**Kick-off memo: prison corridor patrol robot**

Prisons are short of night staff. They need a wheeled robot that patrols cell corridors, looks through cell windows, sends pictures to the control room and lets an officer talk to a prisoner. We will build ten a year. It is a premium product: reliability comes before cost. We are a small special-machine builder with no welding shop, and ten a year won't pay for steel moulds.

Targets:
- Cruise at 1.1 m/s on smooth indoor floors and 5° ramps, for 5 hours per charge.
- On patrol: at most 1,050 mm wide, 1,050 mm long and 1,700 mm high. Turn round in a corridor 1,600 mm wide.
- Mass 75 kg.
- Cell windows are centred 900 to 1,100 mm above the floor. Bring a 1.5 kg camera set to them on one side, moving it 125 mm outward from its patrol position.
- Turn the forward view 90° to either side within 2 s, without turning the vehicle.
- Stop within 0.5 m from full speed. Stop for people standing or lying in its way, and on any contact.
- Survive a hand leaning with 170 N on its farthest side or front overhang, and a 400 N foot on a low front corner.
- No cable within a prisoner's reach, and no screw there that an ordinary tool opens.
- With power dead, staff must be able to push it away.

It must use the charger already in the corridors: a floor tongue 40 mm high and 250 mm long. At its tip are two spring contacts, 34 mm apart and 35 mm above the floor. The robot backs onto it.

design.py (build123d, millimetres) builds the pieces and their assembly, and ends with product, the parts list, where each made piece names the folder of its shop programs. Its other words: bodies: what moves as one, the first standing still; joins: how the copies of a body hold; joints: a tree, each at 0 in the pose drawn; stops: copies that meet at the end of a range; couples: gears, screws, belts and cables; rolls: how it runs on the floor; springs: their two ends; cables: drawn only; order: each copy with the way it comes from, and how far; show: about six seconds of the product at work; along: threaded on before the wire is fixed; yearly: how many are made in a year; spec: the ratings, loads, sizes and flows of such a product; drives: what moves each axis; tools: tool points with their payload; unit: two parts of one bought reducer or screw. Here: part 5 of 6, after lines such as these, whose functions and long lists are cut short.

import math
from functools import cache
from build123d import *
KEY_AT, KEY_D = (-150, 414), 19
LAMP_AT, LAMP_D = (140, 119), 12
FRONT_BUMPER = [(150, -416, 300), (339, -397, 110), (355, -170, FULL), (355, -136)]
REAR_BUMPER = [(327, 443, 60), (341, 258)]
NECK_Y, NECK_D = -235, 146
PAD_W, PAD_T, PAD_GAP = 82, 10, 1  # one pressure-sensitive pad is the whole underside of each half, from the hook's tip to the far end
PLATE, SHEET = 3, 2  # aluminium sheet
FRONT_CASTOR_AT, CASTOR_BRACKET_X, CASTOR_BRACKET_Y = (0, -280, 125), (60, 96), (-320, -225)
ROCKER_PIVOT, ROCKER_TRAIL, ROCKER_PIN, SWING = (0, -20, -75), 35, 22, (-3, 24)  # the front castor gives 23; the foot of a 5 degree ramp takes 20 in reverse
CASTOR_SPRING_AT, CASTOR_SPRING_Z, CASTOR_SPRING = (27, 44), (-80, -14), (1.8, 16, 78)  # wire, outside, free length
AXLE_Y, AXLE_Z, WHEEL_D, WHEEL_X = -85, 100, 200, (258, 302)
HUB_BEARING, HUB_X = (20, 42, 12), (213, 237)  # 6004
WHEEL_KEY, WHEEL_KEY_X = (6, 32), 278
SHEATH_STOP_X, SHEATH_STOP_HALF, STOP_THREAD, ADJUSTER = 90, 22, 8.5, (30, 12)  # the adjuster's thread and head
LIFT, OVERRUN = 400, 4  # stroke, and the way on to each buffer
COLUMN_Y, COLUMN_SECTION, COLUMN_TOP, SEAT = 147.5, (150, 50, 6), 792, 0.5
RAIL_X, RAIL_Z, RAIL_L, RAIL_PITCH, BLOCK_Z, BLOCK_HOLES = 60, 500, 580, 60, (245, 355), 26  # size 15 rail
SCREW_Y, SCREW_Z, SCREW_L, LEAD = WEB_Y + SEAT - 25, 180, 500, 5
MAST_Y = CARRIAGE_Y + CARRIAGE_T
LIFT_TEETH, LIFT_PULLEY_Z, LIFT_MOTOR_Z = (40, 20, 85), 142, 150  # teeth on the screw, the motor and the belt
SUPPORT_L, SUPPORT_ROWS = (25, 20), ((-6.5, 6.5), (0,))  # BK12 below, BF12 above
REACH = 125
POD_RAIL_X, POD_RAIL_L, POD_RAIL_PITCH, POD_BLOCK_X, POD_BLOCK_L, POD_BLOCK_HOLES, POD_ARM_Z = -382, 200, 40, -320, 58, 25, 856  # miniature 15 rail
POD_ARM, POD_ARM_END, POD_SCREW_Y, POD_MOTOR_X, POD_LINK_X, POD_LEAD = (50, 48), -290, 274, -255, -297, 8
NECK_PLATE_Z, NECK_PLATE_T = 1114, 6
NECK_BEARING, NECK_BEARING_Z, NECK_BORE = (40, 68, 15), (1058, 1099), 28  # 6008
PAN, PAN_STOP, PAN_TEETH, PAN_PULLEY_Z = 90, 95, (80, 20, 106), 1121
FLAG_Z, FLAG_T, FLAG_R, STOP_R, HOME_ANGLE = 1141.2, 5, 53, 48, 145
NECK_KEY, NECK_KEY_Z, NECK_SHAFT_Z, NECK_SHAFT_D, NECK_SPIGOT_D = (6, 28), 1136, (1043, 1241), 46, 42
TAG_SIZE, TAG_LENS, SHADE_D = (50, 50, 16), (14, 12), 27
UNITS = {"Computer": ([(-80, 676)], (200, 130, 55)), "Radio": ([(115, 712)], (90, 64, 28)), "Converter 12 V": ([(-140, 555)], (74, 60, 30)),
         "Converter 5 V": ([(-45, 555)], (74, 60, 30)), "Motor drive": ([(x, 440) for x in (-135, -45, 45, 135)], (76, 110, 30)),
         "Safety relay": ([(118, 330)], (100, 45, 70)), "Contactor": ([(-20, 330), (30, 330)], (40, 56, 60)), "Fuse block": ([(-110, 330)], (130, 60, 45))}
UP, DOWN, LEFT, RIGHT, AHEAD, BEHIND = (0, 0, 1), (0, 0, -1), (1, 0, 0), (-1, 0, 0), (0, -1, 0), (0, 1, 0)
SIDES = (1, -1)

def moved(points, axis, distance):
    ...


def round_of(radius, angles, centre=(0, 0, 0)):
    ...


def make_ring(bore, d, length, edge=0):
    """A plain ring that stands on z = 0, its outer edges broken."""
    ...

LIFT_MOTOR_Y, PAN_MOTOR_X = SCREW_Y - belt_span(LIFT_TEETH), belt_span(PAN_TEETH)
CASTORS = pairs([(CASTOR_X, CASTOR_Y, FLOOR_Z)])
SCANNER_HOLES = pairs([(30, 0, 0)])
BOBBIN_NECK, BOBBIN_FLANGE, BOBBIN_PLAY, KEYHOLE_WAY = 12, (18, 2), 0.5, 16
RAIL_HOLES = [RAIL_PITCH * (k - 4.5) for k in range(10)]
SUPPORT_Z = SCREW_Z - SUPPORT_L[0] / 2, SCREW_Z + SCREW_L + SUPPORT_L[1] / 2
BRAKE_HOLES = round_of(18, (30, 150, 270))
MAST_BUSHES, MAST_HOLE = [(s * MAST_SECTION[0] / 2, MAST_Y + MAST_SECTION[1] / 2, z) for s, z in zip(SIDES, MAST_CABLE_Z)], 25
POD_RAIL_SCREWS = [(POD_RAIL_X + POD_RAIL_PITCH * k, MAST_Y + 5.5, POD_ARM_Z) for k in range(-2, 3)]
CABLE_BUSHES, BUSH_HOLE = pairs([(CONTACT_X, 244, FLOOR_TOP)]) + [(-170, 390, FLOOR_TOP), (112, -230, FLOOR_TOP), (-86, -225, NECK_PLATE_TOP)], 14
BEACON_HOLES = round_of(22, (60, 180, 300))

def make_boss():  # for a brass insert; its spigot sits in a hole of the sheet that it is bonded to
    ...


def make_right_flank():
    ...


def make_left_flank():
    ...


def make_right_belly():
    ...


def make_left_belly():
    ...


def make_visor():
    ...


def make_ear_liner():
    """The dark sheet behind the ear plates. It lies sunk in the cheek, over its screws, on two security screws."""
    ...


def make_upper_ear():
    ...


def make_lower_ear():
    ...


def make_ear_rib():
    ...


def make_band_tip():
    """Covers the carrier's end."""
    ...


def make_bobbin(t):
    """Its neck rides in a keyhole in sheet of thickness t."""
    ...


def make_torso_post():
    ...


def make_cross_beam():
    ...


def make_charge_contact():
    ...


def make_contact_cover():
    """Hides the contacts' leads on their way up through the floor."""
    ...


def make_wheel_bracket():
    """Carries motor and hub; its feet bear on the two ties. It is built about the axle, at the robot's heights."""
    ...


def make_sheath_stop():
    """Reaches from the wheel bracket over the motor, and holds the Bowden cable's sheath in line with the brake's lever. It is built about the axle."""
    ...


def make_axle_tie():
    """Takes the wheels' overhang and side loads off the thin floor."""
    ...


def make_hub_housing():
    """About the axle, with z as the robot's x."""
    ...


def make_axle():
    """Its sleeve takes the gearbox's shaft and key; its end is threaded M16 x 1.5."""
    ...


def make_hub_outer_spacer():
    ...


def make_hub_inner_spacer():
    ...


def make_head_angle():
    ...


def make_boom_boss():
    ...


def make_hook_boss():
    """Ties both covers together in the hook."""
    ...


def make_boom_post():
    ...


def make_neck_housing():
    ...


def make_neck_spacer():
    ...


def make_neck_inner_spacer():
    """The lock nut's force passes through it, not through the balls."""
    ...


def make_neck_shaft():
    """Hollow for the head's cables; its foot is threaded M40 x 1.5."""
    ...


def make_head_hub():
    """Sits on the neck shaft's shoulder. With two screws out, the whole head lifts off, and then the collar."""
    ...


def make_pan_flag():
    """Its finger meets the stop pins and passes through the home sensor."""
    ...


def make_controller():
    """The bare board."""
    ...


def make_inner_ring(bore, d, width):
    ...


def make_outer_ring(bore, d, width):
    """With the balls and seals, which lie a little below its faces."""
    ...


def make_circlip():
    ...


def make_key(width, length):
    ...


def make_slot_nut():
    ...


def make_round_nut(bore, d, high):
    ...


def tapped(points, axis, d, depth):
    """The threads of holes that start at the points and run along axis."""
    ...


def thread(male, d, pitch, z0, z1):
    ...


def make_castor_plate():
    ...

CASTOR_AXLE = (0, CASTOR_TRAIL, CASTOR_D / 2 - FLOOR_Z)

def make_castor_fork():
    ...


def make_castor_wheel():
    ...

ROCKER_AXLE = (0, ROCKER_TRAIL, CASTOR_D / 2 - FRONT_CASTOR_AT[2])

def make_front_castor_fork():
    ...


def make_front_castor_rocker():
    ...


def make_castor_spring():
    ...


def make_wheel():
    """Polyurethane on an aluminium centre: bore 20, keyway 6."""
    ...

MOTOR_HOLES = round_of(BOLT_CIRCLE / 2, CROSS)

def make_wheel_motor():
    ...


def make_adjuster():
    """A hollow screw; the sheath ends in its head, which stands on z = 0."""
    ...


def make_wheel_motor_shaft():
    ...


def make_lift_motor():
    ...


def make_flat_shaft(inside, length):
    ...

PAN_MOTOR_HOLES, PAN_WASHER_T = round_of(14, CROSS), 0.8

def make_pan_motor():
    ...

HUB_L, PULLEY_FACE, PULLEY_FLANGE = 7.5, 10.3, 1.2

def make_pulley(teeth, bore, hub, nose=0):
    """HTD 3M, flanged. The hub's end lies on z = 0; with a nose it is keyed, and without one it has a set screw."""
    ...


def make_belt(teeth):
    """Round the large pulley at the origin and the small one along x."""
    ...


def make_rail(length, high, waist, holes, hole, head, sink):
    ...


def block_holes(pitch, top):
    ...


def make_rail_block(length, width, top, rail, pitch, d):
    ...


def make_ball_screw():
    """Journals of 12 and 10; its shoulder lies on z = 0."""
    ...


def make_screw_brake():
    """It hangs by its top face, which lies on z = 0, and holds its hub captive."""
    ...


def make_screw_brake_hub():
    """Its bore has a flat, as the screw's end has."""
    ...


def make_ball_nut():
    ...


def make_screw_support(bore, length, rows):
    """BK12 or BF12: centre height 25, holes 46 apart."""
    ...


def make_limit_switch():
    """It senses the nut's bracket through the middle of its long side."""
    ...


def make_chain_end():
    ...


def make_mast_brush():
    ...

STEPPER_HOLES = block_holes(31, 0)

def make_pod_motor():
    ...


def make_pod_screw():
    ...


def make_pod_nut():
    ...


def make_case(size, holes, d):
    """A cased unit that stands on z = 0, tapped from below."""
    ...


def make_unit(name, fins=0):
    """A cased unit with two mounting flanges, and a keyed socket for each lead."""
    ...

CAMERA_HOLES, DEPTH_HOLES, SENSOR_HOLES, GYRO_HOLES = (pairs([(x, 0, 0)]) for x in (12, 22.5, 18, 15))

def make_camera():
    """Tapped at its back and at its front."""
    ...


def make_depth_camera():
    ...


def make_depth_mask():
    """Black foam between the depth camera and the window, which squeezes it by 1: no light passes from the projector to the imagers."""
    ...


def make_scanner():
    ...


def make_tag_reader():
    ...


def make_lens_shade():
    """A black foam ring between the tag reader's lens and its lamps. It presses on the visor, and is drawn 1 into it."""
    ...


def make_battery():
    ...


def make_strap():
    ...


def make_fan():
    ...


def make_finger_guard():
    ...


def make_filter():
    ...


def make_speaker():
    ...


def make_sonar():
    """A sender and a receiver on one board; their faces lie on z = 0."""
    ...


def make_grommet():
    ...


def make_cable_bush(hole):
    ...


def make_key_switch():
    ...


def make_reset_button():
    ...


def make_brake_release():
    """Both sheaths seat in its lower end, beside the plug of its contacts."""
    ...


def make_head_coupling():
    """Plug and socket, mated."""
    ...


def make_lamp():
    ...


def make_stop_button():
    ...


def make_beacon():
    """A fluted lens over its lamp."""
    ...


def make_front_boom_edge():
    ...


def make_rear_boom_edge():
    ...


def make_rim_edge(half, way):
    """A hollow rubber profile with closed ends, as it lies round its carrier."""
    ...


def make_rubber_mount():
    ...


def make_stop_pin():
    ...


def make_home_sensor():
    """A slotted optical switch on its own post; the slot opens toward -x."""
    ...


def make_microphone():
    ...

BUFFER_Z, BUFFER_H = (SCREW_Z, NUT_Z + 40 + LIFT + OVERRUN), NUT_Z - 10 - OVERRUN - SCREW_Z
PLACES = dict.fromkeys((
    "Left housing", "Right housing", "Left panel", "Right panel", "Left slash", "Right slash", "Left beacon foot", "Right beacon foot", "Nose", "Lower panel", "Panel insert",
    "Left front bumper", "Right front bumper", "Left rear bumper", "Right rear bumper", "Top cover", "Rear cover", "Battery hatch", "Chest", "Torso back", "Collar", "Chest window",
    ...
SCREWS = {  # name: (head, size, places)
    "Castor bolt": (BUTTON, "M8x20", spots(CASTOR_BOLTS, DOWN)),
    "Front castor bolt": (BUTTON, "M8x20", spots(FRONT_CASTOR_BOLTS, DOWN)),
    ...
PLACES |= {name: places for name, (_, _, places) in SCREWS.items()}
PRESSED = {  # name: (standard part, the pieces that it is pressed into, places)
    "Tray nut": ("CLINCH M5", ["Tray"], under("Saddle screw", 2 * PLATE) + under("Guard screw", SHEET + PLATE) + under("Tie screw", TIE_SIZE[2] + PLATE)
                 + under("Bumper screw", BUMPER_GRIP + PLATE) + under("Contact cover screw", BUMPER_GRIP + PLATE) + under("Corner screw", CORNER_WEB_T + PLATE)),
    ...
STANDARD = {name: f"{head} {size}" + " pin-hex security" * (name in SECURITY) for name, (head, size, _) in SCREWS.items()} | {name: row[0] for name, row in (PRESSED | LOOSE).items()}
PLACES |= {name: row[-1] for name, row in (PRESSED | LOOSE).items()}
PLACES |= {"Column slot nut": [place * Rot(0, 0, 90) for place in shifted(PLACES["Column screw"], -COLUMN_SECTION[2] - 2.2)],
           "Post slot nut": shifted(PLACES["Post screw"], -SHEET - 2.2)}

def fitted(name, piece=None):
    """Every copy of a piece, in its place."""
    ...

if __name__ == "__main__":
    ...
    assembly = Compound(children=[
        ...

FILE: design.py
        *fitted("Lower bobbin", make_bobbin(PLATE)),  # Lower bobbin
        *fitted("Upper bobbin", make_bobbin(SHEET)),  # Upper bobbin
        *fitted("Nose boss", make_boss()),  # Nose boss
        *fitted("Torso boss", make_boss()),  # Torso boss
        *fitted("Left flank", make_left_flank()),  # Left flank
        *fitted("Left belly", make_left_belly()),  # Left belly
        *fitted("Right flank", make_right_flank()),  # Right flank
        *fitted("Right belly", make_right_belly()),  # Right belly
        *fitted("Visor", make_visor()),  # Visor
        *fitted("Ear liner", make_ear_liner()),  # Ear liner
        *fitted("Upper ear", make_upper_ear()),  # Upper ear
        *fitted("Lower ear", make_lower_ear()),  # Lower ear
        *fitted("Ear rib", make_ear_rib()),  # Ear rib
        *fitted("Band tip", make_band_tip()),  # Band tip
        *fitted("Red beacon", make_beacon()),  # Red beacon
        *fitted("Blue beacon", make_beacon()),  # Blue beacon
        *fitted("Mast brush", make_mast_brush()),  # Mast brush
        *fitted("Castor plate", make_castor_plate()),  # Castor plate
        *fitted("Castor fork", make_castor_fork()),  # Castor fork
        *fitted("Castor wheel", make_castor_wheel()),  # Castor wheel
        *fitted("Front castor plate", make_castor_plate()),  # Front castor plate
        *fitted("Front castor fork", make_front_castor_fork()),  # Front castor fork
        *fitted("Front castor rocker", make_front_castor_rocker()),  # Front castor rocker
        *fitted("Front castor wheel", make_castor_wheel()),  # Front castor wheel
        *fitted("Castor spring", make_castor_spring()),  # Castor spring
        *fitted("Cross beam", make_cross_beam()),  # Cross beam
        *fitted("Torso post", make_torso_post()),  # Torso post
        *fitted("Charge contact", make_charge_contact()),  # Charge contact
        *fitted("Contact cover", make_contact_cover()),  # Contact cover
        *fitted("Battery", make_battery()),  # Battery
        *fitted("Strap", make_strap()),  # Strap
        *fitted("Axle tie", make_axle_tie()),  # Axle tie
        *fitted("Wheel bracket", make_wheel_bracket()),  # Wheel bracket
        *fitted("Wheel motor", make_wheel_motor()),  # Wheel motor
        *fitted("Wheel motor shaft", make_wheel_motor_shaft()),  # Wheel motor shaft
        *fitted("Hub housing", make_hub_housing()),  # Hub housing
        *fitted("Axle", make_axle()),  # Axle
        *fitted("Wheel", make_wheel()),  # Wheel
        *fitted("Hub outer ring", make_outer_ring(*HUB_BEARING)),  # Hub outer ring
        *fitted("Hub inner ring", make_inner_ring(*HUB_BEARING)),  # Hub inner ring
        *fitted("Hub circlip", make_circlip()),  # Hub circlip
        *fitted("Hub outer spacer", make_hub_outer_spacer()),  # Hub outer spacer
        *fitted("Hub inner spacer", make_hub_inner_spacer()),  # Hub inner spacer
        *fitted("Wheel key", make_key(*WHEEL_KEY)),  # Wheel key
        *fitted("Sheath stop", make_sheath_stop()),  # Sheath stop
        *fitted("Adjuster", make_adjuster()),  # Adjuster
        *fitted("Lift rail", make_rail(RAIL_L, 15, 11, RAIL_HOLES, 4.5, 7.5, 5.3)),  # Lift rail
        *fitted("Lift block", make_rail_block(61, 34, 28, (15, 11), BLOCK_HOLES, 4)),  # Lift block
        *fitted("Head angle", make_head_angle()),  # Head angle
        *fitted("Ball screw", make_ball_screw()),  # Ball screw
        *fitted("Ball nut", make_ball_nut()),  # Ball nut
        *fitted("Screw lock nut", make_round_nut(12, 20, 8)),  # Screw lock nut
        *fitted("Fixed support", make_screw_support(12.04, SUPPORT_L[0], SUPPORT_ROWS[0])),  # Fixed support
        *fitted("Floating support", make_screw_support(10.04, SUPPORT_L[1], SUPPORT_ROWS[1])),  # Floating support
        *fitted("Lift buffer", make_ring(18, 27, BUFFER_H)),  # Lift buffer
        *fitted("Screw brake", make_screw_brake()),  # Screw brake
        *fitted("Screw brake hub", make_screw_brake_hub()),  # Screw brake hub
        *fitted("Lift motor", make_lift_motor()),  # Lift motor
        *fitted("Lift motor shaft", make_flat_shaft(12, 28)),  # Lift motor shaft
        *fitted("Screw pulley", make_pulley(LIFT_TEETH[0], 10, 22)),  # Screw pulley
        *fitted("Motor pulley", make_pulley(LIFT_TEETH[1], 8, 15)),  # Motor pulley
        *fitted("Lift belt", make_belt(LIFT_TEETH)),  # Lift belt
        *fitted("Limit switch", make_limit_switch()),  # Limit switch
        *fitted("Mast bush", make_cable_bush(MAST_HOLE)),  # Mast bush
        *fitted("Chain end", make_chain_end()),  # Chain end
        *fitted("Boom boss", make_boom_boss()),  # Boom boss
        *fitted("Hook boss", make_hook_boss()),  # Hook boss
        *fitted("Boom post", make_boom_post()),  # Boom post
        *fitted("Pod rail", make_rail(POD_RAIL_L, 10, 11, [x - POD_RAIL_X for x, _, _ in POD_RAIL_SCREWS], 3.5, 6, 4.5)),  # Pod rail
        *fitted("Pod block", make_rail_block(POD_BLOCK_L, 32, 16, (10, 11), POD_BLOCK_HOLES, 3)),  # Pod block
        *fitted("Pod motor", make_pod_motor()),  # Pod motor
        *fitted("Pod screw", make_pod_screw()),  # Pod screw
        *fitted("Pod nut", make_pod_nut()),  # Pod nut
        *fitted("Pod switch", make_limit_switch()),  # Pod switch
        *fitted("Neck housing", make_neck_housing()),  # Neck housing
        *fitted("Neck shaft", make_neck_shaft()),  # Neck shaft

        *fitted("Head hub", make_head_hub()),  # Head hub
        *fitted("Head coupling", make_head_coupling()),  # Head coupling
        *fitted("Neck outer ring", make_outer_ring(*NECK_BEARING)),  # Neck outer ring
        *fitted("Neck inner ring", make_inner_ring(*NECK_BEARING)),  # Neck inner ring
        *fitted("Neck spacer", make_neck_spacer()),  # Neck spacer
        *fitted("Neck inner spacer", make_neck_inner_spacer()),  # Neck inner spacer
        *fitted("Neck lock nut", make_round_nut(40, 58, 14)),  # Neck lock nut
        *fitted("Neck pulley", make_pulley(PAN_TEETH[0], NECK_BEARING[0], 48, PAN_PULLEY_Z - NECK_PLATE_Z)),  # Neck pulley
        *fitted("Pan flag", make_pan_flag()),  # Pan flag
        *fitted("Neck key", make_key(*NECK_KEY)),  # Neck key
        *fitted("Pan belt", make_belt(PAN_TEETH)),  # Pan belt
        *fitted("Pan motor", make_pan_motor()),  # Pan motor
        *fitted("Pan motor shaft", make_flat_shaft(12, 28)),  # Pan motor shaft
        *fitted("Stop pin", make_stop_pin()),  # Stop pin
        *fitted("Cable bush", make_cable_bush(BUSH_HOLE)),  # Cable bush
        *fitted("Pan motor washer", make_ring(3.2, 9, PAN_WASHER_T)),  # Pan motor washer
        *fitted("Neck bush", make_cable_bush(NECK_BORE)),  # Neck bush
        *fitted("Home sensor", make_home_sensor()),  # Home sensor
        *fitted("Computer", make_unit("Computer", 14)),  # Computer
        *fitted("Radio", make_unit("Radio")),  # Radio
        *fitted("Converter 12 V", make_unit("Converter 12 V", 7)),  # Converter 12 V
        *fitted("Converter 5 V", make_unit("Converter 5 V", 7)),  # Converter 5 V
        *fitted("Motor drive", make_unit("Motor drive", 6)),  # Motor drive
        *fitted("Safety relay", make_unit("Safety relay")),  # Safety relay
        *fitted("Contactor", make_unit("Contactor")),  # Contactor
        *fitted("Fuse block", make_unit("Fuse block")),  # Fuse block
        *fitted("Controller", make_controller()),  # Controller
        *fitted("Rubber mount", make_rubber_mount()),  # Rubber mount
        *fitted("Camera", make_camera()),  # Camera
        *fitted("Depth camera", make_depth_camera()),  # Depth camera
        *fitted("Depth mask", make_depth_mask()),  # Depth mask
        *fitted("Scanner", make_scanner()),  # Scanner
        *fitted("Tag reader", make_tag_reader()),  # Tag reader
        *fitted("Lens shade", make_lens_shade()),  # Lens shade
        *fitted("Gyro", make_case((40, 40, 14), GYRO_HOLES, 4)),  # Gyro
        *fitted("Speaker", make_speaker()),  # Speaker
        *fitted("Microphone", make_microphone()),  # Microphone
        *fitted("Fan", make_fan()),  # Fan
        *fitted("Filter", make_filter()),  # Filter
        *fitted("Finger guard", make_finger_guard()),  # Finger guard
        *fitted("Sonar", make_sonar()),  # Sonar
        *fitted("Grommet", make_grommet()),  # Grommet
        *fitted("Key switch", make_key_switch()),  # Key switch
        *fitted("Key switch nut", make_round_nut(KEY_D, 24, 3)),  # Key switch nut
        *fitted("Lamp", make_lamp()),  # Lamp
        *fitted("Lamp nut", make_round_nut(LAMP_D, 16, 3)),  # Lamp nut
        *fitted("Stop button", make_stop_button()),  # Stop button
        *fitted("Stop button nut", make_round_nut(22, 28, 3.5)),  # Stop button nut
        *fitted("Reset button", make_reset_button()),  # Reset button
        *fitted("Rescue key", make_key_switch()),  # Rescue key
        *fitted("Panel nut", make_round_nut(KEY_D, 24, 3)),  # Panel nut
        *fitted("Brake release", make_brake_release()),  # Brake release
        *fitted("Release nut", make_round_nut(22, 28, 3.5)),  # Release nut
        *fitted("Front edge", make_rim_edge(FRONT_BUMPER, -1)),  # Front edge
        *fitted("Rear edge", make_rim_edge(REAR_BUMPER, 1)),  # Rear edge
        *fitted("Front boom edge", make_front_boom_edge()),  # Front boom edge
        *fitted("Rear boom edge", make_rear_boom_edge()),  # Rear boom edge
        *fitted("Castor bolt"),  # Castor bolt
        *fitted("Front castor bolt"),  # Front castor bolt
        *fitted("Castor bracket screw"),  # Castor bracket screw
        *fitted("Tie screw"),  # Tie screw
        *fitted("Wheel bracket screw"),  # Wheel bracket screw
        *fitted("Hub screw"),  # Hub screw
        *fitted("Deck screw"),  # Deck screw
        *fitted("Bumper screw"),  # Bumper screw
        *fitted("Corner screw"),  # Corner screw
        *fitted("Sheath stop screw"),  # Sheath stop screw
        *fitted("Cross beam screw"),  # Cross beam screw
        *fitted("Column screw"),  # Column screw
        *fitted("Cradle screw"),  # Cradle screw
        *fitted("Charge block screw"),  # Charge block screw
        *fitted("Contact screw"),  # Contact screw
        *fitted("Contact cover screw"),  # Contact cover screw
        *fitted("Gyro screw"),  # Gyro screw
        *fitted("Post foot screw"),  # Post foot screw
        *fitted("Post head screw"),  # Post head screw
        *fitted("Post screw"),  # Post screw
        *fitted("Bulkhead screw"),  # Bulkhead screw
        *fitted("Front panel screw"),  # Front panel screw
        *fitted("Speaker screw"),  # Speaker screw
        *fitted("Shelf screw"),  # Shelf screw
        *fitted("Scanner screw"),  # Scanner screw
        *fitted("Scanner angle screw"),  # Scanner angle screw
        *fitted("Nose screw"),  # Nose screw
        *fitted("Torso screw"),  # Torso screw
        *fitted("Side screw"),  # Side screw
        *fitted("Bobbin screw"),  # Bobbin screw
        *fitted("Top deck screw"),  # Top deck screw
        *fitted("Angle screw"),  # Angle screw
        *fitted("Hanger screw"),  # Hanger screw
        *fitted("Rear frame screw"),  # Rear frame screw
        *fitted("Top cover screw"),  # Top cover screw
        *fitted("Rear cover screw"),  # Rear cover screw
        *fitted("Hatch screw"),  # Hatch screw
        *fitted("Fan screw"),  # Fan screw
        *fitted("Mount screw"),  # Mount screw
        *fitted("Unit screw"),  # Unit screw
        *fitted("Board screw"),  # Board screw
        *fitted("Camera screw"),  # Camera screw
        *fitted("Rail screw"),  # Rail screw
        *fitted("Block screw"),  # Block screw
        *fitted("Support screw"),  # Support screw
        *fitted("Brake screw"),  # Brake screw
        *fitted("Brake angle screw"),  # Brake angle screw
        *fitted("Ball nut screw"),  # Ball nut screw
        *fitted("Tongue screw"),  # Tongue screw
        *fitted("Mast screw"),  # Mast screw
        *fitted("Limit screw"),  # Limit screw
        *fitted("Gusset bolt"),  # Gusset bolt
        *fitted("Gusset foot bolt"),  # Gusset foot bolt
        *fitted("Angle bolt"),  # Angle bolt
        *fitted("Lift motor screw"),  # Lift motor screw
        *fitted("Saddle screw"),  # Saddle screw
        *fitted("Guard screw"),  # Guard screw
        *fitted("Chain bolt"),  # Chain bolt
        *fitted("Chain screw"),  # Chain screw
        *fitted("Beam screw"),  # Beam screw
        *fitted("Pod rail screw"),  # Pod rail screw
        *fitted("Pod block screw"),  # Pod block screw
        *fitted("Pod switch screw"),  # Pod switch screw
        *fitted("Link screw"),  # Link screw
        *fitted("Pod nut screw"),  # Pod nut screw
        *fitted("Pod motor screw"),  # Pod motor screw
        *fitted("Pod angle screw"),  # Pod angle screw
        *fitted("Pod window screw"),  # Pod window screw
        *fitted("Cap screw"),  # Cap screw
        *fitted("Boom front screw"),  # Boom front screw
        *fitted("Boom post screw"),  # Boom post screw
        *fitted("Boom rear screw"),  # Boom rear screw
        *fitted("Neck screw"),  # Neck screw
        *fitted("Pan motor screw"),  # Pan motor screw
        *fitted("Home screw"),  # Home screw
        *fitted("Collar screw"),  # Collar screw
        *fitted("Chest bracket screw"),  # Chest bracket screw
        *fitted("Flange screw"),  # Flange screw
        *fitted("Head lock screw"),  # Head lock screw
        *fitted("Head shell screw"),  # Head shell screw
        *fitted("Head bracket screw"),  # Head bracket screw
        *fitted("Tag screw"),  # Tag screw
        *fitted("Cheek screw"),  # Cheek screw
        *fitted("Ear screw"),  # Ear screw
        *fitted("Band screw"),  # Band screw
        *fitted("Beacon screw"),  # Beacon screw
        *fitted("Tray nut"),  # Tray nut
        *fitted("Tie dowel"),  # Tie dowel
        *fitted("Castor bracket nut"),  # Castor bracket nut
        *fitted("Deck nut"),  # Deck nut
        *fitted("Bulkhead nut"),  # Bulkhead nut
        *fitted("Mount nut"),  # Mount nut
        *fitted("Front panel nut"),  # Front panel nut
        *fitted("Unit nut"),  # Unit nut
        *fitted("Cradle nut"),  # Cradle nut
        *fitted("Rear frame nut"),  # Rear frame nut
        *fitted("Head angle nut"),  # Head angle nut
        *fitted("Hanger nut"),  # Hanger nut
        *fitted("Chain nut"),  # Chain nut
        *fitted("Mast dowel"),  # Mast dowel
        *fitted("Beam nut"),  # Beam nut
        *fitted("Beam dowel"),  # Beam dowel
        *fitted("Head frame nut"),  # Head frame nut
        *fitted("Top standoff"),  # Top standoff
        *fitted("Rear standoff"),  # Rear standoff
        *fitted("Board standoff"),  # Board standoff
        *fitted("Side insert"),  # Side insert
        *fitted("Nose insert"),  # Nose insert
        *fitted("Torso insert"),  # Torso insert
        *fitted("Boom insert"),  # Boom insert
        *fitted("Hook insert"),  # Hook insert
        *fitted("Pod window insert"),  # Pod window insert
        *fitted("Pod insert"),  # Pod insert
        *fitted("Head insert"),  # Head insert
        *fitted("Ear insert"),  # Ear insert
        *fitted("Band insert"),  # Band insert
        *fitted("Castor nut"),  # Castor nut
        *fitted("Front castor nut"),  # Front castor nut
        *fitted("Gusset nut"),  # Gusset nut
        *fitted("Gusset foot nut"),  # Gusset foot nut
        *fitted("Angle nut"),  # Angle nut
        *fitted("Chain bolt nut"),  # Chain bolt nut
        *fitted("Fan nut"),  # Fan nut
        *fitted("Adjuster nut"),  # Adjuster nut
        *fitted("Wheel washer"),  # Wheel washer
        *fitted("Wheel nut"),  # Wheel nut
        *fitted("Screw pulley grub"),  # Screw pulley grub
        *fitted("Motor pulley grub"),  # Motor pulley grub
        *fitted("Column slot nut", make_slot_nut()),  # Column slot nut
        *fitted("Post slot nut", make_slot_nut()),  # Post slot nut
    ])


# ---- The list of pieces

BLACK, WHITE, GLOSS_BLACK, GLOSS_WHITE = "#141414 plastic", "white plastic", "#141414 paint", "white paint"
SHEET_ALLOY, BAR_ALLOY, SECTION_ALLOY = "aluminium 5052-H32", "aluminium 6061-T6", "aluminium 6063-T6"
MADE = {  # (material, finish): pieces
    ("ABS", BLACK): ["Left housing", "Right housing", "Skirt rib", "Nose", "Nose strip", "Left flank", "Right flank", "Left belly", "Right belly", "Ear liner"],
    ("ABS V0", BLACK): ["Battery hatch"],
    ("ABS", "dark grey plastic"): ["Ear rib"],
    ("ABS", WHITE): ["Left panel", "Right panel", "Inner wall", "Lower panel", "Top cover", "Rear cover", "Chest", "Torso back", "Torso strip", "Upper ear", "Lower ear",
                     "Boom front", "Boom rear"],
    ("PC", "#0c0c10 plastic"): ["Visor", "Chest window", "Pod window"],
    ("PA12", GLOSS_BLACK): ["Panel insert", "Left slash", "Right slash", "Left front bumper", "Right front bumper", "Left rear bumper", "Right rear bumper", "Left beacon foot", "Right beacon foot", "Boom cap", "Pod",
                            "Head shell", "Band tip", "Scanner hood", "Contact cover"],
    ("PA12", GLOSS_WHITE): ["Collar", "Left cheek", "Right cheek"],
    ("PA12", WHITE): ["Side boss", "Nose boss", "Torso boss", "Boom boss", "Hook boss"],
    ("PA12", "yellow paint"): ["Stop well"],
    ("foam", "black foam"): ["Depth mask"],
    ("stainless steel 304", "stainless steel"): ["Band carrier"],
    ("resin", "#3a8cff plastic"): ["Light band"],
    ("steel DC01", GLOSS_BLACK): ["Battery cradle"],
    (SHEET_ALLOY, "light grey paint"): ["Tray", "Deck", "Bulkhead", "Front panel", "Scanner shelf", "Top deck", "Rear frame", "Electronics tray", "Left gusset", "Right gusset", "Head angle",
                                 "Castor bracket", "Brake angle", "Motor saddle", "Belt guard", "Chain hanger", "Pod link", "Chest bracket", "Head frame", "Head bracket",
                                 "Scanner angle", "Sheath stop"],
    (SHEET_ALLOY, "aluminium"): ["Neck plate"],
    (SECTION_ALLOY, "aluminium"): ["Cross beam", "Torso post", "Lift column", "Mast"],
    (BAR_ALLOY, "aluminium"): ["Wheel bracket", "Axle tie", "Hub housing", "Hub outer spacer", "Carriage", "Nut bracket", "Boom beam", "Pod motor angle", "Boom post", "Neck housing", "Neck spacer",
                               "Neck inner spacer", "Neck shaft", "Head hub"],
    ("steel C45", "blackened steel"): ["Axle", "Hub inner spacer", "Pan flag"],
    ("acetal (POM)", BLACK): ["Charge block", "Lower bobbin", "Upper bobbin"],
    ("copper", "nickel"): ["Charge contact"],
    ("FR4", "green"): ["Controller"]}
FOLDERS = dict.fromkeys(("Side boss", "Nose boss", "Torso boss"), "boss")

CASTOR = "swivel castor 75 x 25, polyurethane, 100 high, on a 77 x 67 plate, for 75 kg"
FRONT_CASTOR_UNIT = "sprung swivel castor 75 x 25, polyurethane, 125 high, on a 77 x 67 plate, travel 23, preload 78 N (two coils: wire {}, outside {}, free {}, 2.8 N/mm)".format(*CASTOR_SPRING)
WHEEL_MOTOR = "brushless planetary gear motor 24 V 150 W, 3000 rpm, 25:1, with 0.5 Nm power-off brake, hand release lever and 1000-line encoder"
SCREW_BRAKE = "power-off brake 24 V 7 W, 0.5 Nm, 47 mm, with encoder and a hub for a 10 mm shaft with a flat"
LIFT_SERVO = "servo motor 24 V 100 W 3000 rpm with power-off brake and multi-turn absolute encoder"
PAN_GEARMOTOR = "planetary gear motor 36 mm, 24 V 15 W, 50:1, with encoder"
POD_STEPPER = "closed-loop stepper NEMA 17, 24 V 0.8 A, 0.24 Nm at the most, with terminated CAN driver, four-start lead screw Tr8 x 8 and nut"
BALL_SCREW = "rolled ball screw 16 x 5, 500 long, with flanged nut and machined ends"
NECK_BALLS = "sealed ball bearing 6008-2RS, 40 x 68 x 15"
BEACON = "LED beacon 12 V 2 W, 64 x 66"
STEEL, ALLOY, CASE, RUBBER = ("steel", "zinc steel"), ("aluminium", "aluminium"), ("ABS", BLACK), ("rubber", "black rubber")
GROUND, BRASS, MOTOR = ("bearing steel", "ground steel"), ("brass", "nickel"), ("aluminium", "black paint")
BOUGHT = {  # name: (what is bought, material and finish, grams, threads)
    "Castor plate": (CASTOR, STEEL, 153), "Castor fork": (CASTOR, STEEL, 194), "Castor wheel": (CASTOR, ("polyurethane", "#303030 plastic"), 87),
    "Front castor plate": (FRONT_CASTOR_UNIT, STEEL, 153), "Front castor fork": (FRONT_CASTOR_UNIT, STEEL, 290), "Front castor rocker": (FRONT_CASTOR_UNIT, STEEL, 140),
    "Front castor wheel": (FRONT_CASTOR_UNIT, ("polyurethane", "#303030 plastic"), 87), "Castor spring": (FRONT_CASTOR_UNIT, ("spring steel", "steel"), 15),
    "Wheel motor": (WHEEL_MOTOR, MOTOR, 2200, tapped(MOTOR_HOLES, DOWN, 5, 14)), "Wheel motor shaft": (WHEEL_MOTOR, GROUND, 50),
    "Wheel": ("drive wheel 200 x 44, polyurethane on aluminium, bore 20, keyway 6", ("polyurethane", "#202020 plastic"), 1300),
    "Hub outer ring": ("BEARING 6004", GROUND, 45), "Hub inner ring": ("BEARING 6004", GROUND, 24),
    "Adjuster": ("Bowden cable adjuster M6 x 30, for a sheath of 5", BRASS, 8, thread(True, 6, 1, 0, -ADJUSTER[0])),
    "Hub circlip": ("internal circlip DIN 472 42 x 1.75", ("spring steel", "blackened steel"), 5),
    "Wheel key": ("parallel key DIN 6885 A 6 x 6 x 32", GROUND, 9), "Neck key": ("parallel key DIN 6885 A 6 x 6 x 28", GROUND, 8),
    "Pan motor washer": ("large washer M3, 9 x 0.8", STEEL, 0.3),
    "Lift rail": ("profile rail 15, 580 long", GROUND, 840), "Lift block": ("carriage for profile rail 15, with wipers, 11.4 kN", GROUND, 180, tapped(block_holes(BLOCK_HOLES, 28), DOWN, 4, 5)),
    "Ball screw": (BALL_SCREW, GROUND, 770, thread(True, 16, LEAD, 0, SCREW_L) + thread(True, 12, 1, -38, -24)), "Ball nut": (BALL_SCREW, GROUND, 220, thread(False, 16, LEAD, -10, 40)),
    "Screw lock nut": ("bearing lock nut M12 x 1 with its own locking screw", STEEL, 12, thread(False, 12, 1, 0, 8)),
    "Fixed support": ("screw support BK12 with a pair of angular-contact bearings", ("steel", "blackened steel"), 330),
    "Floating support": ("screw support BF12 with a ball bearing", ("steel", "blackened steel"), 300),
    "Lift buffer": ("polyurethane buffer ring 27 x 18 x 21", RUBBER, 8),
    "Screw brake": (SCREW_BRAKE, ("steel", "blackened steel"), 300, tapped(BRAKE_HOLES, DOWN, 3, 7)), "Screw brake hub": (SCREW_BRAKE, GROUND, 33),
    "Lift motor": (LIFT_SERVO, MOTOR, 1050, tapped(MOTOR_HOLES, DOWN, 5, 14)), "Lift motor shaft": (LIFT_SERVO, GROUND, 15),
    "Screw pulley": ("timing pulley HTD 3M, 40 teeth, for a belt of 9, bore 10", ALLOY, 40, tapped([(5, 0, HUB_L / 2)], LEFT, 3, 6)),
    "Motor pulley": ("timing pulley HTD 3M, 20 teeth, for a belt of 9, bore 8", ALLOY, 11, tapped([(4, 0, HUB_L / 2)], LEFT, 3, 3.5)),
    "Neck pulley": ("timing pulley HTD 3M, 80 teeth, for a belt of 9, bore 40, keyway 6", ALLOY, 130),
    "Lift belt": ("timing belt HTD 3M, 9 wide, endless, 255 long, 85 teeth", RUBBER, 5), "Pan belt": ("timing belt HTD 3M, 9 wide, endless, 318 long, 106 teeth", RUBBER, 6),
    "Limit switch": ("flat inductive proximity sensor 12 V, side face, reach 3 on any metal", CASE, 15), "Chain end": ("end bracket of a drag chain of 20", CASE, 15),
    "Pod switch": ("flat fail-safe inductive sensor 24 V with two safety outputs, side face, reach 3", ("ABS", "yellow plastic"), 15),
    "Mast brush": ("brush seal in a frame, for a 120 x 60 mast", CASE, 45),
    "Pod rail": ("miniature profile rail 15, 200 long", GROUND, 210),
    "Pod block": ("long carriage for miniature profile rail 15, 6.4 kN", GROUND, 90, tapped(block_holes(POD_BLOCK_HOLES, 16), DOWN, 3, 4)),
    "Pod motor": (POD_STEPPER, MOTOR, 380, tapped(STEPPER_HOLES, DOWN, 3, 4.5)), "Pod screw": (POD_STEPPER, GROUND, 65, thread(True, 8, POD_LEAD, 2, 200)),
    "Pod nut": (POD_STEPPER, ("brass", "brass"), 12, thread(False, 8, POD_LEAD, -10, 3.5)),
    "Neck outer ring": (NECK_BALLS, GROUND, 125), "Neck inner ring": (NECK_BALLS, GROUND, 65),
    "Neck lock nut": ("bearing lock nut KMFE 8 with its own locking screw, M40 x 1.5", STEEL, 135, thread(False, 40, 1.5, 0, 14)),
    "Pan motor": (PAN_GEARMOTOR, MOTOR, 400, tapped(PAN_MOTOR_HOLES, DOWN, 3, 7)), "Pan motor shaft": (PAN_GEARMOTOR, GROUND, 15),
    "Stop pin": ("rubber-faced stop pin 12 x 28, with a stud M6 of class 8.8", STEEL, 20, thread(True, 6, 1, 0, -6)),
    "Home sensor": ("slotted optical switch 5 V on a post", CASE, 6, tapped([(0, 0, 0)], UP, 4, 9)),
    "Column slot nut": ("T-slot nut with spring ball, which stays where it is put, slot 8, M6", STEEL, 9, thread(False, 6, 1, 0, -5.8)),
    "Post slot nut": ("T-slot nut with spring ball, which stays where it is put, slot 8, M6", STEEL, 9, thread(False, 6, 1, 0, -5.8)),
    "Battery": ("lithium iron phosphate battery 25.6 V 40 Ah with protection board, thermistor, charge counter with isolated USB port, 60 A fuse and keyed socket", CASE, 10500), "Strap": ("webbing strap 25 wide with cam buckle", ("webbing", "black fabric"), 50),
    **{name: (bought, look, grams) for name, bought, look, grams in (
        ("Computer", "fanless industrial computer 12 V 45 W with terminated CAN port, three Ethernet and eight USB ports and audio amplifier", MOTOR, 1500),
        ("Radio", "industrial Wi-Fi client 12 V 5 W with built-in aerials", CASE, 160),
        ("Converter 12 V", "DC-DC converter 24 V to 12 V 10 A", ALLOY, 260), ("Converter 5 V", "DC-DC converter 24 V to 5 V 5 A", ALLOY, 220),
        ("Motor drive", "CAN servo drive 24 V 10 A, 20 A peak, with brake output, encoder input and output, and safe torque off", MOTOR, 230),
        ("Safety relay", "configurable two-channel safety relay 24 V for stop buttons, safety edges, two scanners, encoders, switches, reset and rescue key, with timed outputs", ("ABS", "yellow plastic"), 260),
        ("Contactor", "DC contactor 24 V 60 A with mirror contact", CASE, 200),
        ("Fuse block", "fuse block with 40 A main fuse, ten branch fuses on a live and a switched bus, main relay with hold input, precharge, negative bus and ideal diode for the charger", CASE, 300))},
    "Rubber mount": ("rubber mount 15 x 15, M4 male and female", RUBBER, 8, thread(True, 4, 0.7, 0, -6) + thread(False, 4, 0.7, 15, 8)),
    "Camera": ("USB video camera 5 V 1.5 W with M12 lens", MOTOR, 45, tapped(CAMERA_HOLES, UP, 3, 6) + tapped(moved(CAMERA_HOLES, UP, 22), DOWN, 3, 6)),
    "Depth camera": ("USB depth camera 5 V 3.5 W", MOTOR, 150, tapped(DEPTH_HOLES, UP, 3, 6)),
    "Scanner": ("safety laser scanner 24 V 6 W, type 3, with switched fields to 5 m, two safety outputs and Ethernet", CASE, 800, tapped(SCANNER_HOLES, UP, 4, 8)),
    "Tag reader": ("USB infrared ceiling-tag reader 5 V 2 W", CASE, 50, tapped(SENSOR_HOLES, UP, 3, 6)),
    "Lens shade": (f"self-adhesive black foam ring {SHADE_D} x {TAG_LENS[0] + 1} x 20", ("foam", "black foam"), 1),
    "Gyro": ("USB rate gyro 5 V 0.3 W", ALLOY, 35, tapped(GYRO_HOLES, UP, 4, 8)),
    "Speaker": ("speaker 66 square, 8 ohm 10 W", CASE, 170), "Microphone": ("electret microphone in a 12 mm tube, 5 V", MOTOR, 10),
    "Fan": ("fan 80 x 25, 12 V 1.8 W", CASE, 85), "Finger guard": ("wire finger guard for an 80 fan", STEEL, 16), "Filter": ("open-cell filter mat for an 80 fan", ("foam", "dark grey foam"), 2),
    "Sonar": ("ultrasonic range sensor 5 V 15 mA, sender and receiver", ("aluminium", "dark grey paint"), 12), "Grommet": ("rubber sleeve for a 16 mm ultrasonic transducer", RUBBER, 1),
    **{name: (f"rubber cable bush for a {hole} mm hole", RUBBER, 2) for name, hole in (("Cable bush", BUSH_HOLE), ("Mast bush", MAST_HOLE), ("Neck bush", NECK_BORE))},
    "Key switch": ("key switch 19 mm, two separate poles, 24 V 2 A", BRASS, 45, thread(True, KEY_D, 1, 0, -20)), "Key switch nut": ("slotted round panel nut M19x1", BRASS, 4, thread(False, KEY_D, 1, 0, 3)),
    "Lamp": ("LED signal lamp 12 mm, 12 V 20 mA", BRASS, 12, thread(True, LAMP_D, 1, 0, -16)), "Lamp nut": ("slotted round panel nut M12x1", BRASS, 2, thread(False, LAMP_D, 1, 0, 3)),
    "Stop button": ("emergency stop button 22 mm, two break contacts, 24 V 3 A", ("ABS", "red plastic"), 60, thread(True, 22, 1.5, 0, -16)),
    "Stop button nut": ("slotted round panel nut M22x1.5", BRASS, 6, thread(False, 22, 1.5, 0, 3.5)),
    "Reset button": ("vandal-proof push button 19 mm, 24 V 2 A", BRASS, 25, thread(True, KEY_D, 1, 0, -20)),
    "Rescue key": ("key switch 19 mm that returns by itself, two poles, 24 V 2 A", BRASS, 45, thread(True, KEY_D, 1, 0, -20)),
    "Panel nut": ("slotted round panel nut M19x1", BRASS, 4, thread(False, KEY_D, 1, 0, 3)),
    "Brake release": ("key-turned Bowden control 22 mm for two brake levers, with two break contacts 24 V 2 A; it keeps its key while turned", BRASS, 140, thread(True, 22, 1.5, 0, -16)),
    "Release nut": ("slotted round panel nut M22x1.5", BRASS, 6, thread(False, 22, 1.5, 0, 3.5)),
    "Head coupling": ("keyed push-pull cable coupling, 12 ways, 20 mm, 30 V 2 A", CASE, 25),
    "Torso seal": ("self-adhesive EPDM sealing strip 12 x 4", RUBBER, 25),
    "Red beacon": (f"red {BEACON}", ("PC", "#d02020 plastic"), 90, tapped(BEACON_HOLES, UP, 4, 8)),
    "Blue beacon": (f"blue {BEACON}", ("PC", "#2060e8 plastic"), 90, tapped(BEACON_HOLES, UP, 4, 8)),
    "LED strip": ("self-adhesive blue LED strip 12 V 4 W, 10 wide", ("silicone", "#3a8cff plastic"), 12),
    **{name: (f"self-adhesive safety edge 24 V, hollow EPDM 32 x 25 with moulded corners, {length} long, switches at 3, gives 18", RUBBER, round(length * 0.42))
       for name, length in (("Front edge", 1120), ("Rear edge", 980))},
    **{name: (f"flexible self-adhesive pressure-sensitive safety pad 24 V, 1010 x {PAD_W} x {PAD_T}, with a cut-out {cut}, switches at 2 with 20 N, gives 8", ("foam", "#e4e4e0 foam"), 320)
       for name, cut in (("Front boom edge", "124 x 42"), ("Rear boom edge", "124 x 20"))}}
SPRINGY = ("Hub circlip", "Lift belt", "Pan belt", "Strap")


def bought(name, what, look, grams, threads=()):
    return {"bought": what, "material": look[0], "finish": look[1], "grams": grams} | ({"threads": threads} if threads else {}) | ({"flexible": True} if name in SPRINGY else {})


PIECES = {name: {"folder": FOLDERS.get(name, name.lower().replace(" ", "_")), "material": material, "finish": finish} for (material, finish), names in MADE.items() for name in names}
PIECES |= {name: bought(name, *row) for name, row in BOUGHT.items()} | {name: {"bought": what} for name, what in STANDARD.items()}


# ---- Bodies, joins and joints

def copies(*names):
    """A piece's name stands for all its copies."""
    return [copy for name in names for copy in ([f"{name}-{k + 1}" for k in range(len(PLACES[name]))] if name in PLACES else [name])]


def share(k, *names, parts=2):
    """The left (0) or right (1) copies of these pieces, or one of more equal shares."""
    return [copy for name in names for copy in copies(name)[k * len(PLACES[name]) // parts:(k + 1) * len(PLACES[name]) // parts]]


def joined(how, pieces, *hosts):
    """Joins the copies, in equal shares, to the hosts' copies."""
    guests, hosts = copies(pieces), copies(*hosts)
    return [[guest, hosts[k * len(hosts) // len(guests)], how] for k, guest in enumerate(guests)]


HANDS = {0: "left", 1: "right"}
CAMERA_SCREWS = dict(zip(("head", "chest", "rear", "pod", "depth"), (share(k, "Camera screw", parts=5) for k in range(5))))
BODIES = {
    "frame": ["Tray-1"],
    **{f"{hand} wheel": share(k, "Wheel", "Axle", "Wheel motor shaft", "Hub inner ring", "Hub inner spacer", "Wheel key", "Wheel washer", "Wheel nut") for k, hand in HANDS.items()},
    **{f"castor {part} {k}": [f"Castor {part}-{k}"] for part in ("fork", "wheel") for k in (1, 2)},
    "front fork": copies("Front castor fork", "Castor spring"), "front rocker": copies("Front castor rocker"), "front wheel": copies("Front castor wheel"),
    "lift screw": copies("Ball screw", "Screw lock nut", "Screw pulley", "Screw pulley grub", "Screw brake hub"),
    "lift rotor": copies("Lift motor shaft", "Motor pulley-1", "Motor pulley grub-1"),
    "boom": copies("Carriage", "Lift block", "Block screw", "Nut bracket", "Ball nut", "Ball nut screw", "Tongue screw", "Mast", "Mast screw", "Mast dowel", "Mast bush", "Chain end-1", "Chain bolt",
                   "Chain bolt nut", "Boom beam", "Beam nut", "Beam dowel", "Beam screw", "Pod rail", "Pod rail screw", "Boom cap", "Cap screw", "Pod motor angle", "Pod angle screw",
                   "Pod motor", "Pod motor screw", "Boom front", "Boom boss", "Boom insert", "Boom front screw", "Boom post", "Boom post screw", "Boom rear", "Boom rear screw",
                   "Hook boss", "Hook insert", "Front boom edge", "Rear boom edge", "Pod switch", "Pod switch screw"),
    "pod": copies("Pod", "Pod window", "Pod window screw", "Pod window insert", "Pod block", "Pod block screw", "Pod insert", "Pod link", "Link screw", "Pod nut", "Pod nut screw", "Camera-4", "Depth camera", "Depth mask",
                  *CAMERA_SCREWS["pod"], *CAMERA_SCREWS["depth"]),
    "pod screw": copies("Pod screw"),
    "head": copies("Neck shaft", "Head hub", "Head lock screw", "Head coupling", "Neck bush", "Neck inner ring", "Neck inner spacer", "Neck lock nut", "Neck pulley", "Neck key", "Pan flag", "Head frame", "Head frame nut", "Flange screw", "Head shell", "Head insert",
                   "Head shell screw", "Head bracket", "Head bracket screw", "Camera-1", *CAMERA_SCREWS["head"], "Tag reader", "Lens shade", "Tag screw", "Visor", "Left cheek", "Right cheek", "Cheek screw",
                   "Ear insert", "Ear screw", "Ear liner", "Upper ear", "Lower ear", "Ear rib", "Band insert", "Band screw", "Band tip", "Light band", "Band carrier", "LED strip"),
    "pan rotor": copies("Pan motor shaft", "Motor pulley-2", "Motor pulley grub-2")}

# Screws in tapped holes, clinch nuts and inserts take a medium thread locker; loose nuts have a nylon ring or a locking screw.
# The bearing seats are drawn and programmed at their nominal size, and set to k6 and K7 by the tool's offset
JOINS = [join for name, (_, hosts, _) in PRESSED.items() for join in joined("press", name, *hosts)] + [join for row in (
    ("press", "Hub outer ring", "Hub housing"), ("press", "Hub inner ring", "Axle"), ("press", "Neck outer ring", "Neck housing"),
    ("press", "Cable bush", *["Tray"] * 4, "Neck plate"), ("press", "Mast bush", "Mast"), ("press", "Neck bush", "Neck shaft", "Head hub"),
    ("press", "Grommet", "Lower panel", "Rear cover"), ("glue", "Lift buffer", "Fixed support", "Floating support"),
    ("tie", "Strap", "Battery cradle"), ("tie", "Strap", "Battery"),  # sewn through the cradle's slots, and drawn tight over the battery by its buckle
    ("glue", "Skirt rib", "Left housing", "Right housing"),
    ("glue", "Inner wall", "Left housing", "Right housing"), ("glue", "Side boss", "Inner wall"), ("glue", "Nose strip", "Nose"), ("glue", "Nose boss", "Nose strip"),
    ("glue", "Lower panel", "Nose"), ("glue", "Panel insert", "Nose"), ("glue", "Torso strip", "Chest"), ("glue", "Torso strip", "Torso back"), ("glue", "Torso boss", "Torso strip"),
    *[("glue", f"{hand} {piece}", host.format(hand)) for hand in ("Left", "Right")
      for piece, host in (("panel", "{} housing"), ("slash", "{} panel"), ("beacon foot", "{} housing"), ("flank", "Chest"), ("belly", "Chest"))],
    ("glue", "Chest window", "Collar"), ("glue", "Visor", "Head shell"), ("glue", "Upper ear", "Ear liner"),
    ("glue", "Lower ear", "Ear liner"), ("glue", "Ear rib", "Ear liner"), ("glue", "Band tip", "Band carrier"), ("glue", "LED strip", "Band carrier"), ("glue", "Band carrier", "Light band"),
    ("glue", "Boom boss", "Boom front"), ("glue", "Hook boss", "Boom front"), ("glue", "Torso seal", "Top cover"),
    *[("glue", f"{end} edge", f"{hand} {end.lower()} bumper") for end in ("Front", "Rear") for hand in ("Left", "Right")],
    ("glue", "Front boom edge", "Boom front"), ("glue", "Rear boom edge", "Boom rear"), ("glue", "Mast brush", "Top deck"),
    ("glue", "Scanner hood", "Nose"), ("glue", "Stop well", "Rear cover"), ("glue", "Depth mask", "Depth camera"), ("glue", "Lens shade", "Tag reader"),
    ("glue", "Filter", "Rear frame"),  # it clings to self-adhesive hook tape and pulls off for washing
    ("glue", "Microphone", "Chest bracket"), ("press", "Grommet", "Sonar")) for join in joined(*row)]


def hinge(name, on, moves, point, axis, **more):
    return {"name": name, "type": "hinge", "on": on, "moves": moves, "at": list(point), "axis": list(axis), **more}


JOINTS = [
    {"name": "lift", "type": "slide", "on": "frame", "moves": "boom", "at": [RAIL_X, COLUMN_Y + 8, BLOCK_Z[0]], "axis": list(UP), "range": [-OVERRUN, LIFT + OVERRUN]},
    {"name": "reach", "type": "slide", "on": "boom", "moves": "pod", "at": [POD_BLOCK_X, MAST_Y + 6, POD_ARM_Z], "axis": list(RIGHT), "range": [0, REACH]},
    hinge("pan", "frame", "head", (0, NECK_Y, NECK_BEARING_Z[1]), UP, range=[-PAN, PAN]),
    hinge("pan motor", "frame", "pan rotor", (PAN_MOTOR_X, NECK_Y, NECK_PLATE_Z - 5), UP),
    hinge("lift screw", "frame", "lift screw", (0, SCREW_Y, SUPPORT_Z[0]), UP),
    hinge("lift motor", "frame", "lift rotor", (0, LIFT_MOTOR_Y, LIFT_MOTOR_Z + 5), UP),
    hinge("pod screw", "boom", "pod screw", (POD_MOTOR_X + 5, POD_SCREW_Y, POD_ARM_Z), RIGHT),
    # The robot stands on its two rigid wheels and the two rear castors; its centre of mass lies between them, nearer the wheels, so both wheels always bear.
    # Only the front castor is sprung: it gives way at the foot of a ramp, and catches the nose; just short of its full travel the front edge touches the floor.
    *[hinge(f"{hand} wheel", "frame", f"{hand} wheel", (SIDES[k] * HUB_X[1], AXLE_Y, AXLE_Z), LEFT) for k, hand in HANDS.items()],
    hinge("front swivel", "frame", "front fork", FRONT_CASTOR_AT, UP),
    hinge("front rocker", "front fork", "front rocker", *moved([ROCKER_PIVOT], FRONT_CASTOR_AT, 1), LEFT, range=list(SWING)),
    hinge("front wheel", "front rocker", "front wheel", *moved([ROCKER_AXLE], FRONT_CASTOR_AT, 1), LEFT),
    *[hinge(f"castor swivel {k}", "frame", f"castor fork {k}", p, UP) for k, p in enumerate(CASTORS, 1)],
    *[hinge(f"castor wheel {k}", f"castor fork {k}", f"castor wheel {k}", p, LEFT) for k, p in enumerate(moved(CASTORS, CASTOR_AXLE, 1), 1)]]

STOPS = [{"joint": joint, "at": value, "between": list(between)} for joint, value, *between in (
    ("lift", -OVERRUN, "Ball nut-1", "Lift buffer-1"), ("lift", LIFT + OVERRUN, "Ball nut-1", "Lift buffer-2"), ("reach", 0, "Pod-1", "Boom cap-1"), ("reach", REACH, "Pod block-1", "Boom cap-1"),
    *[("front rocker", angle, "Front castor rocker-1", "Front castor fork-1") for angle in SWING])]


# ---- Order of assembly

def first(*names):
    return [{"put": copies(*names)}]


def put(way, travel, *names):
    return [{"put": copies(*names), "from": list(way), "travel": travel}]


def lead_in(names, *moves):
    """Copies or a group that leave their place by several straight moves, each (way, travel)."""
    return [{"put": names, "path": [list(Vector(way) * travel) for way, travel in moves]}]


def fit(*names, travel=None, sense=1, after=()):
    """Screws, nuts and rings come along their own axes, after the moves that bring them there: one step for each piece and direction."""
    steps = {}
    for copy in copies(*names):
        name, k = copy.rsplit("-", 1)
        way = tuple(round(c * sense, 3) + 0 for c in Plane(PLACES[name][int(k) - 1]).z_dir)
        steps.setdefault((name, way), []).append(copy)
    length = lambda name: travel or 6 + (int(SCREWS[name][1].split("x")[1]) if name in SCREWS else 12)
    return [step for (name, way), group in steps.items() for step in (lead_in(group, (way, length(name)), *after) if after else put(way, length(name), *group))]


def aside(label, *steps):
    """A group that is built on the bench."""
    return [{"group": label, "steps": sum(steps, [])}]


def wound(*names):  # a belt is slipped over its pulleys while the motor is slack, and a strap is laid over and buckled
    return [{"put": copies(*names), "in_place": "wound"}]


def nutted(host, *nuts):
    """A sheet or shell with its nuts or inserts pressed in."""
    return aside(host, first(host), fit(*nuts))


def drive_steps(k):
    """Motor, bracket, hub and wheel are screwed together on the bench, and go in and come out from below as one."""
    out, inward, hand = (SIDES[k], 0, 0), (-SIDES[k], 0, 0), HANDS[k]
    own = lambda *names: share(k, *names)
    bearing = lambda n: put(out, 60, own("Hub outer ring")[n], own("Hub inner ring")[n])
    return [
        aside(f"{hand} hub", first(*own("Hub housing")), bearing(0), put(out, 40, *own("Hub outer spacer")), put(out, 40, *own("Hub inner spacer")), bearing(1),
              put(out, 15, *own("Hub circlip")), put(inward, 140, *own("Axle")), put((0, SIDES[k], 0), 30, *own("Wheel key"))),
        aside(f"{hand} sheath stop", first(*own("Sheath stop")), fit(*own("Adjuster", "Adjuster nut"), travel=35)),
        aside(f"{hand} drive", first(*own("Wheel motor", "Wheel motor shaft")), put(out, 40, *own("Wheel bracket")), put(out, 100, f"@{hand} hub"), fit(*own("Hub screw")),
              put(out, 80, *own("Wheel")), fit(*own("Wheel washer", "Wheel nut"), travel=25), put(UP, 50, f"@{hand} sheath stop"), fit(*own("Sheath stop screw"))),
        put(DOWN, 230, f"@{hand} drive"), fit(*own("Wheel bracket screw"))]


def bonded_bosses(travel, group, sense=1):
    """Bosses take their inserts before they are bonded on."""
    return sum((aside(boss, first(boss), fit(boss.replace("boss", "insert"))) for boss in group), []) + [step | {"put": [f"@{boss}"]} for boss in group for step in fit(boss, travel=travel, sense=sense)]


def side_steps(k):
    out, inward, hand = (SIDES[k], 0, 0), (-SIDES[k], 0, 0), HANDS[k].title()
    return [
        aside(f"{hand} wall", first(*share(k, "Inner wall")), bonded_bosses(20, share(k, "Side boss")), put(inward, 20, *share(k, "Lower bobbin", "Upper bobbin")), fit(*share(k, "Bobbin screw"))),
        aside(f"{hand} side", first(f"{hand} housing"), put(inward, 100, f"{hand} panel"), put(out, 70, f"{hand} slash"), put(inward, 30, f"@{hand} wall"), put(UP, 40, f"{hand} beacon foot"),
              put(inward, 100, *share(k, "Skirt rib")), put(UP, 20, ("Red beacon", "Blue beacon")[k]), fit(*share(k, "Beacon screw"), travel=130, after=[(inward, 100)])),
        lead_in([f"@{hand} side"], (BEHIND, KEYHOLE_WAY), (out, 150)), fit(*share(k, "Side screw"), travel=90, after=[(BEHIND, 150)])]


def cheek_steps(k):
    out, hand = (SIDES[k], 0, 0), HANDS[k].title()
    return [
        aside(f"{hand} cheek", first(f"{hand} cheek"), fit(*share(k, "Band insert", "Ear insert"))), put(out, 80, f"@{hand} cheek"), fit(*share(k, "Cheek screw")),
        aside(f"{hand} ear", first(*share(k, "Ear liner")), put(out, 20, *share(k, "Upper ear", "Lower ear", "Ear rib"))), put(out, 20, f"@{hand} ear"), fit(*share(k, "Ear screw"))]


def sonar_steps(k):
    return fit(*share(k, "Grommet"), sense=-1) + fit(*share(k, "Sonar"), sense=-1, travel=30)


def bumper_steps(end, way):
    left, right = (f"{hand} {end.lower()} bumper" for hand in ("Left", "Right"))
    return aside(f"{end} bumper", first(left), put(RIGHT, 20, right), put(way, 290, f"{end} edge")) + put(DOWN, 110, f"@{end} bumper")


ORDER = sum([
    # Tray, castors and drives
    first("Tray"), fit("Tray nut", *copies("Cable bush")[:-1]),
    *[aside(f"tie {k + 1}", first(*share(k, "Axle tie")), fit(*share(k, "Tie dowel"))) + put(DOWN, 30, f"@tie {k + 1}") for k in HANDS], fit("Tie screw"),
    put(DOWN, 30, "Castor plate", "Castor fork", "Castor wheel"),
    *[fit(*[bolt for n, bolt in enumerate(copies("Castor bolt")) if n // 2 % 2 == k], after=[((s, 0, 0), 30), (DOWN, 100)]) for k, s in enumerate(SIDES)], fit("Castor nut"),
    *drive_steps(0), *drive_steps(1),
    bumper_steps("Front", AHEAD), bumper_steps("Rear", BEHIND), fit("Bumper screw", "Corner screw"),
    aside("charger", first("Charge block"), put(BEHIND, 20, "Charge contact"), fit("Contact screw")), put(DOWN, 30, "@charger"), fit("Charge block screw"),
    put(DOWN, 30, "Contact cover"), fit("Contact cover screw"),
    nutted("Battery cradle", "Cradle nut"), put(UP, 200, "@Battery cradle"), fit("Cradle screw"),
    aside("cross beam", first("Cross beam"), put(LEFT, 250, "Column slot nut-1"), put(RIGHT, 250, "Column slot nut-2")),
    # Lift
    aside("screw", first("Ball screw", "Ball nut"), put(UP, 500, "Nut bracket"), fit("Ball nut screw"), put(DOWN, 100, "Lift buffer-1"), put(UP, 60, "Lift buffer-2"),
          put(DOWN, 70, "Fixed support"), put(UP, 30, "Floating support"), put(DOWN, 45, "Screw lock nut"), put(DOWN, 30, "Screw pulley"), fit("Screw pulley grub")),
    *[aside(f"{hand} angle", first(*share(k, "Head angle")), fit(*share(k, "Head angle nut"))) for k, hand in HANDS.items()],
    aside("mast", first("Mast"), put(LEFT, 30, "Chain end-1"), fit("Chain bolt", "Mast bush-1"), fit("Chain bolt nut", travel=25, after=[(DOWN, 60)])), nutted("Carriage", "Mast dowel"),

    aside("screw brake", first("Brake angle"), put(DOWN, 20, "Screw brake", "Screw brake hub"), fit("Brake screw")),
    aside("lift", first("Lift column"), put(BEHIND, 30, "@cross beam"), fit("Column screw", travel=70), put(BEHIND, 30, "Lift rail"), fit("Rail screw"), put(UP, 600, "Lift block"), fit("Limit switch", travel=60), fit("Limit screw"),
          put(LEFT, 30, "Left gusset", "@left angle"), put(RIGHT, 30, "Right gusset", "@right angle"), fit("Gusset bolt", "Gusset nut", "Angle bolt", "Angle nut"),
          put(AHEAD, 100, "@screw"), fit("Support screw"), put(UP, 100, "@screw brake"), fit("Brake angle screw", travel=60),
          put(BEHIND, 30, "@Carriage"), fit("Block screw", "Tongue screw"), put(BEHIND, 30, "@mast"), fit("Mast screw", travel=80)),
    put(UP, 250, "@lift"), fit("Cross beam screw"), fit("Gusset foot bolt"), fit("Gusset foot nut", after=[(AHEAD, 90), (UP, 300)]),
    aside("lift motor", first("Lift motor", "Lift motor shaft"), put(DOWN, 30, "Motor pulley-1"), fit("Motor pulley grub-1"), put(DOWN, 50, "Motor saddle"), fit("Lift motor screw")),
    put(UP, 250, "@lift motor"), wound("Lift belt"), fit("Saddle screw"), lead_in(copies("Belt guard"), (UP, 48), (AHEAD, 5), (UP, 850)), fit("Guard screw"),
    # Upper frame and electronics
    *[aside(f"{hand} post", first(*share(k, "Torso post")), put(DOWN, 90, share(k, "Post slot nut")[0]), put(UP, 380, share(k, "Post slot nut")[1])) for k, hand in HANDS.items()],
    aside("front castor", first("Castor bracket"), fit("Castor bracket nut"), put(DOWN, 30, "Front castor plate", "Front castor fork", "Front castor rocker", "Front castor wheel", "Castor spring"),
          fit("Front castor bolt", travel=130), fit("Front castor nut")),
    aside("deck", first("Deck"), fit("Deck nut"), put(UP, 20, "Gyro"), fit("Gyro screw"), put(UP, 20, "@left post", "@right post"), fit("Post foot screw"),
          put(DOWN, 30, "@front castor"), fit("Castor bracket screw")),
    put(UP, 300, "@deck"), fit("Deck screw"),
    nutted("Bulkhead", "Bulkhead nut", "Mount nut", "Rubber mount"), put(UP, 900, "@Bulkhead"), fit("Bulkhead screw", travel=30, after=[(BEHIND, 80), (UP, 700)]), fit("Post screw"),
    *[aside(label, first(bracket), fit(*share(k, "Scanner"), travel=50), fit(*share(k, "Scanner screw"))) for k, (label, bracket) in enumerate((("scanner", "Scanner shelf"), ("floor scanner", "Scanner angle")))],
    aside("front panel", first("Front panel"), fit("Front panel nut"), put(AHEAD, 40, "Speaker", "@scanner", "@floor scanner"), fit("Speaker screw", "Shelf screw", "Scanner angle screw")),
    put(AHEAD, 60, "@front panel"), fit("Front panel screw"),
    aside("electronics", first("Electronics tray"), fit("Unit nut"), fit("Board standoff", sense=-1), put(BEHIND, 30, "Controller", *UNITS), fit("Unit screw", "Board screw")),
    lead_in(["@electronics"], (BEHIND, 20), (UP, 600)), fit("Mount screw"),
    aside("hanger", first("Chain hanger"), fit("Hanger nut", "Chain nut"), put(BEHIND, 20, "Chain end-2"), fit("Chain screw")),
    aside("top deck", first("Top deck"), fit("Top standoff", sense=-1), put(DOWN, 50, "@hanger"), fit("Hanger screw"), fit("Reset button", "Rescue key", "Panel nut", "Brake release", "Release nut", travel=80)),
    put(UP, 450, "@top deck"), fit("Top deck screw", "Angle screw"), put(UP, 160, "Mast brush"),
    aside("rear frame", first("Rear frame"), fit("Rear frame nut"), fit("Rear standoff", sense=-1), put(AHEAD, 60, "Fan", "Camera-3"), fit("Finger guard", "Fan screw", "Fan nut", *CAMERA_SCREWS["rear"], "Filter")),
    put(BEHIND, 80, "@rear frame"), fit("Rear frame screw"),
    # Neck
    aside("neck bearings", first("Neck housing"), put(UP, 70, "Neck outer ring-1", "Neck inner ring-1"), put(UP, 50, "Neck spacer"), put(UP, 50, "Neck inner spacer"),
          put(UP, 30, "Neck outer ring-2", "Neck inner ring-2")),
    aside("neck shaft", first("Neck shaft"), fit("Neck bush-1"), put(LEFT, 20, "Neck key"), put(DOWN, 120, "Pan flag"), put(DOWN, 120, "Neck pulley")),
    aside("chest camera", first("Chest bracket"), put(AHEAD, 20, "Camera-2", "Microphone"), fit(*CAMERA_SCREWS["chest"])),
    aside("neck", first("Neck plate"), put(DOWN, 20, "@neck bearings"), fit("Neck screw", "Stop pin", "Cable bush-5"), put(DOWN, 40, "Pan motor", "Pan motor shaft"), fit("Pan motor washer", "Pan motor screw"),
          put(UP, 30, "Motor pulley-2"), fit("Motor pulley grub-2"), put(UP, 100, "@chest camera"), fit("Chest bracket screw"),
          put(UP, 120, "@neck shaft"), put(DOWN, 30, "Neck lock nut"), wound("Pan belt"), put(round_of(1, [HOME_ANGLE])[0], 40, "Home sensor"), fit("Home screw")),
    put(UP, 150, "@neck"), fit("Post head screw"),
    *[aside(f"{hand} nose strip", first(*share(k, "Nose strip")), bonded_bosses(20, share(k, "Nose boss"))) for k, hand in HANDS.items()],
    aside("lower panel", first("Lower panel"), sonar_steps(0), fit("Key switch", travel=40), fit("Key switch nut", travel=40)),
    aside("nose", first("Nose"), put(AHEAD, 50, "@lower panel"), put(AHEAD, 20, "Panel insert"), fit("Lamp", "Lamp nut", travel=30), put(BEHIND, 110, "Scanner hood"),
          put(BEHIND, 30, "@left nose strip", "@right nose strip")),
    put(AHEAD, 120, "@nose"), fit("Nose screw", travel=50, after=[(UP, 900)]),
    *[aside(f"{hand} torso strip", first(*share(k, "Torso strip")), bonded_bosses(20, share(k, "Torso boss"))) for k, hand in HANDS.items()],
    aside("torso back", first("Torso back"), fit("Stop button-2", "Stop button nut-2", travel=50)),
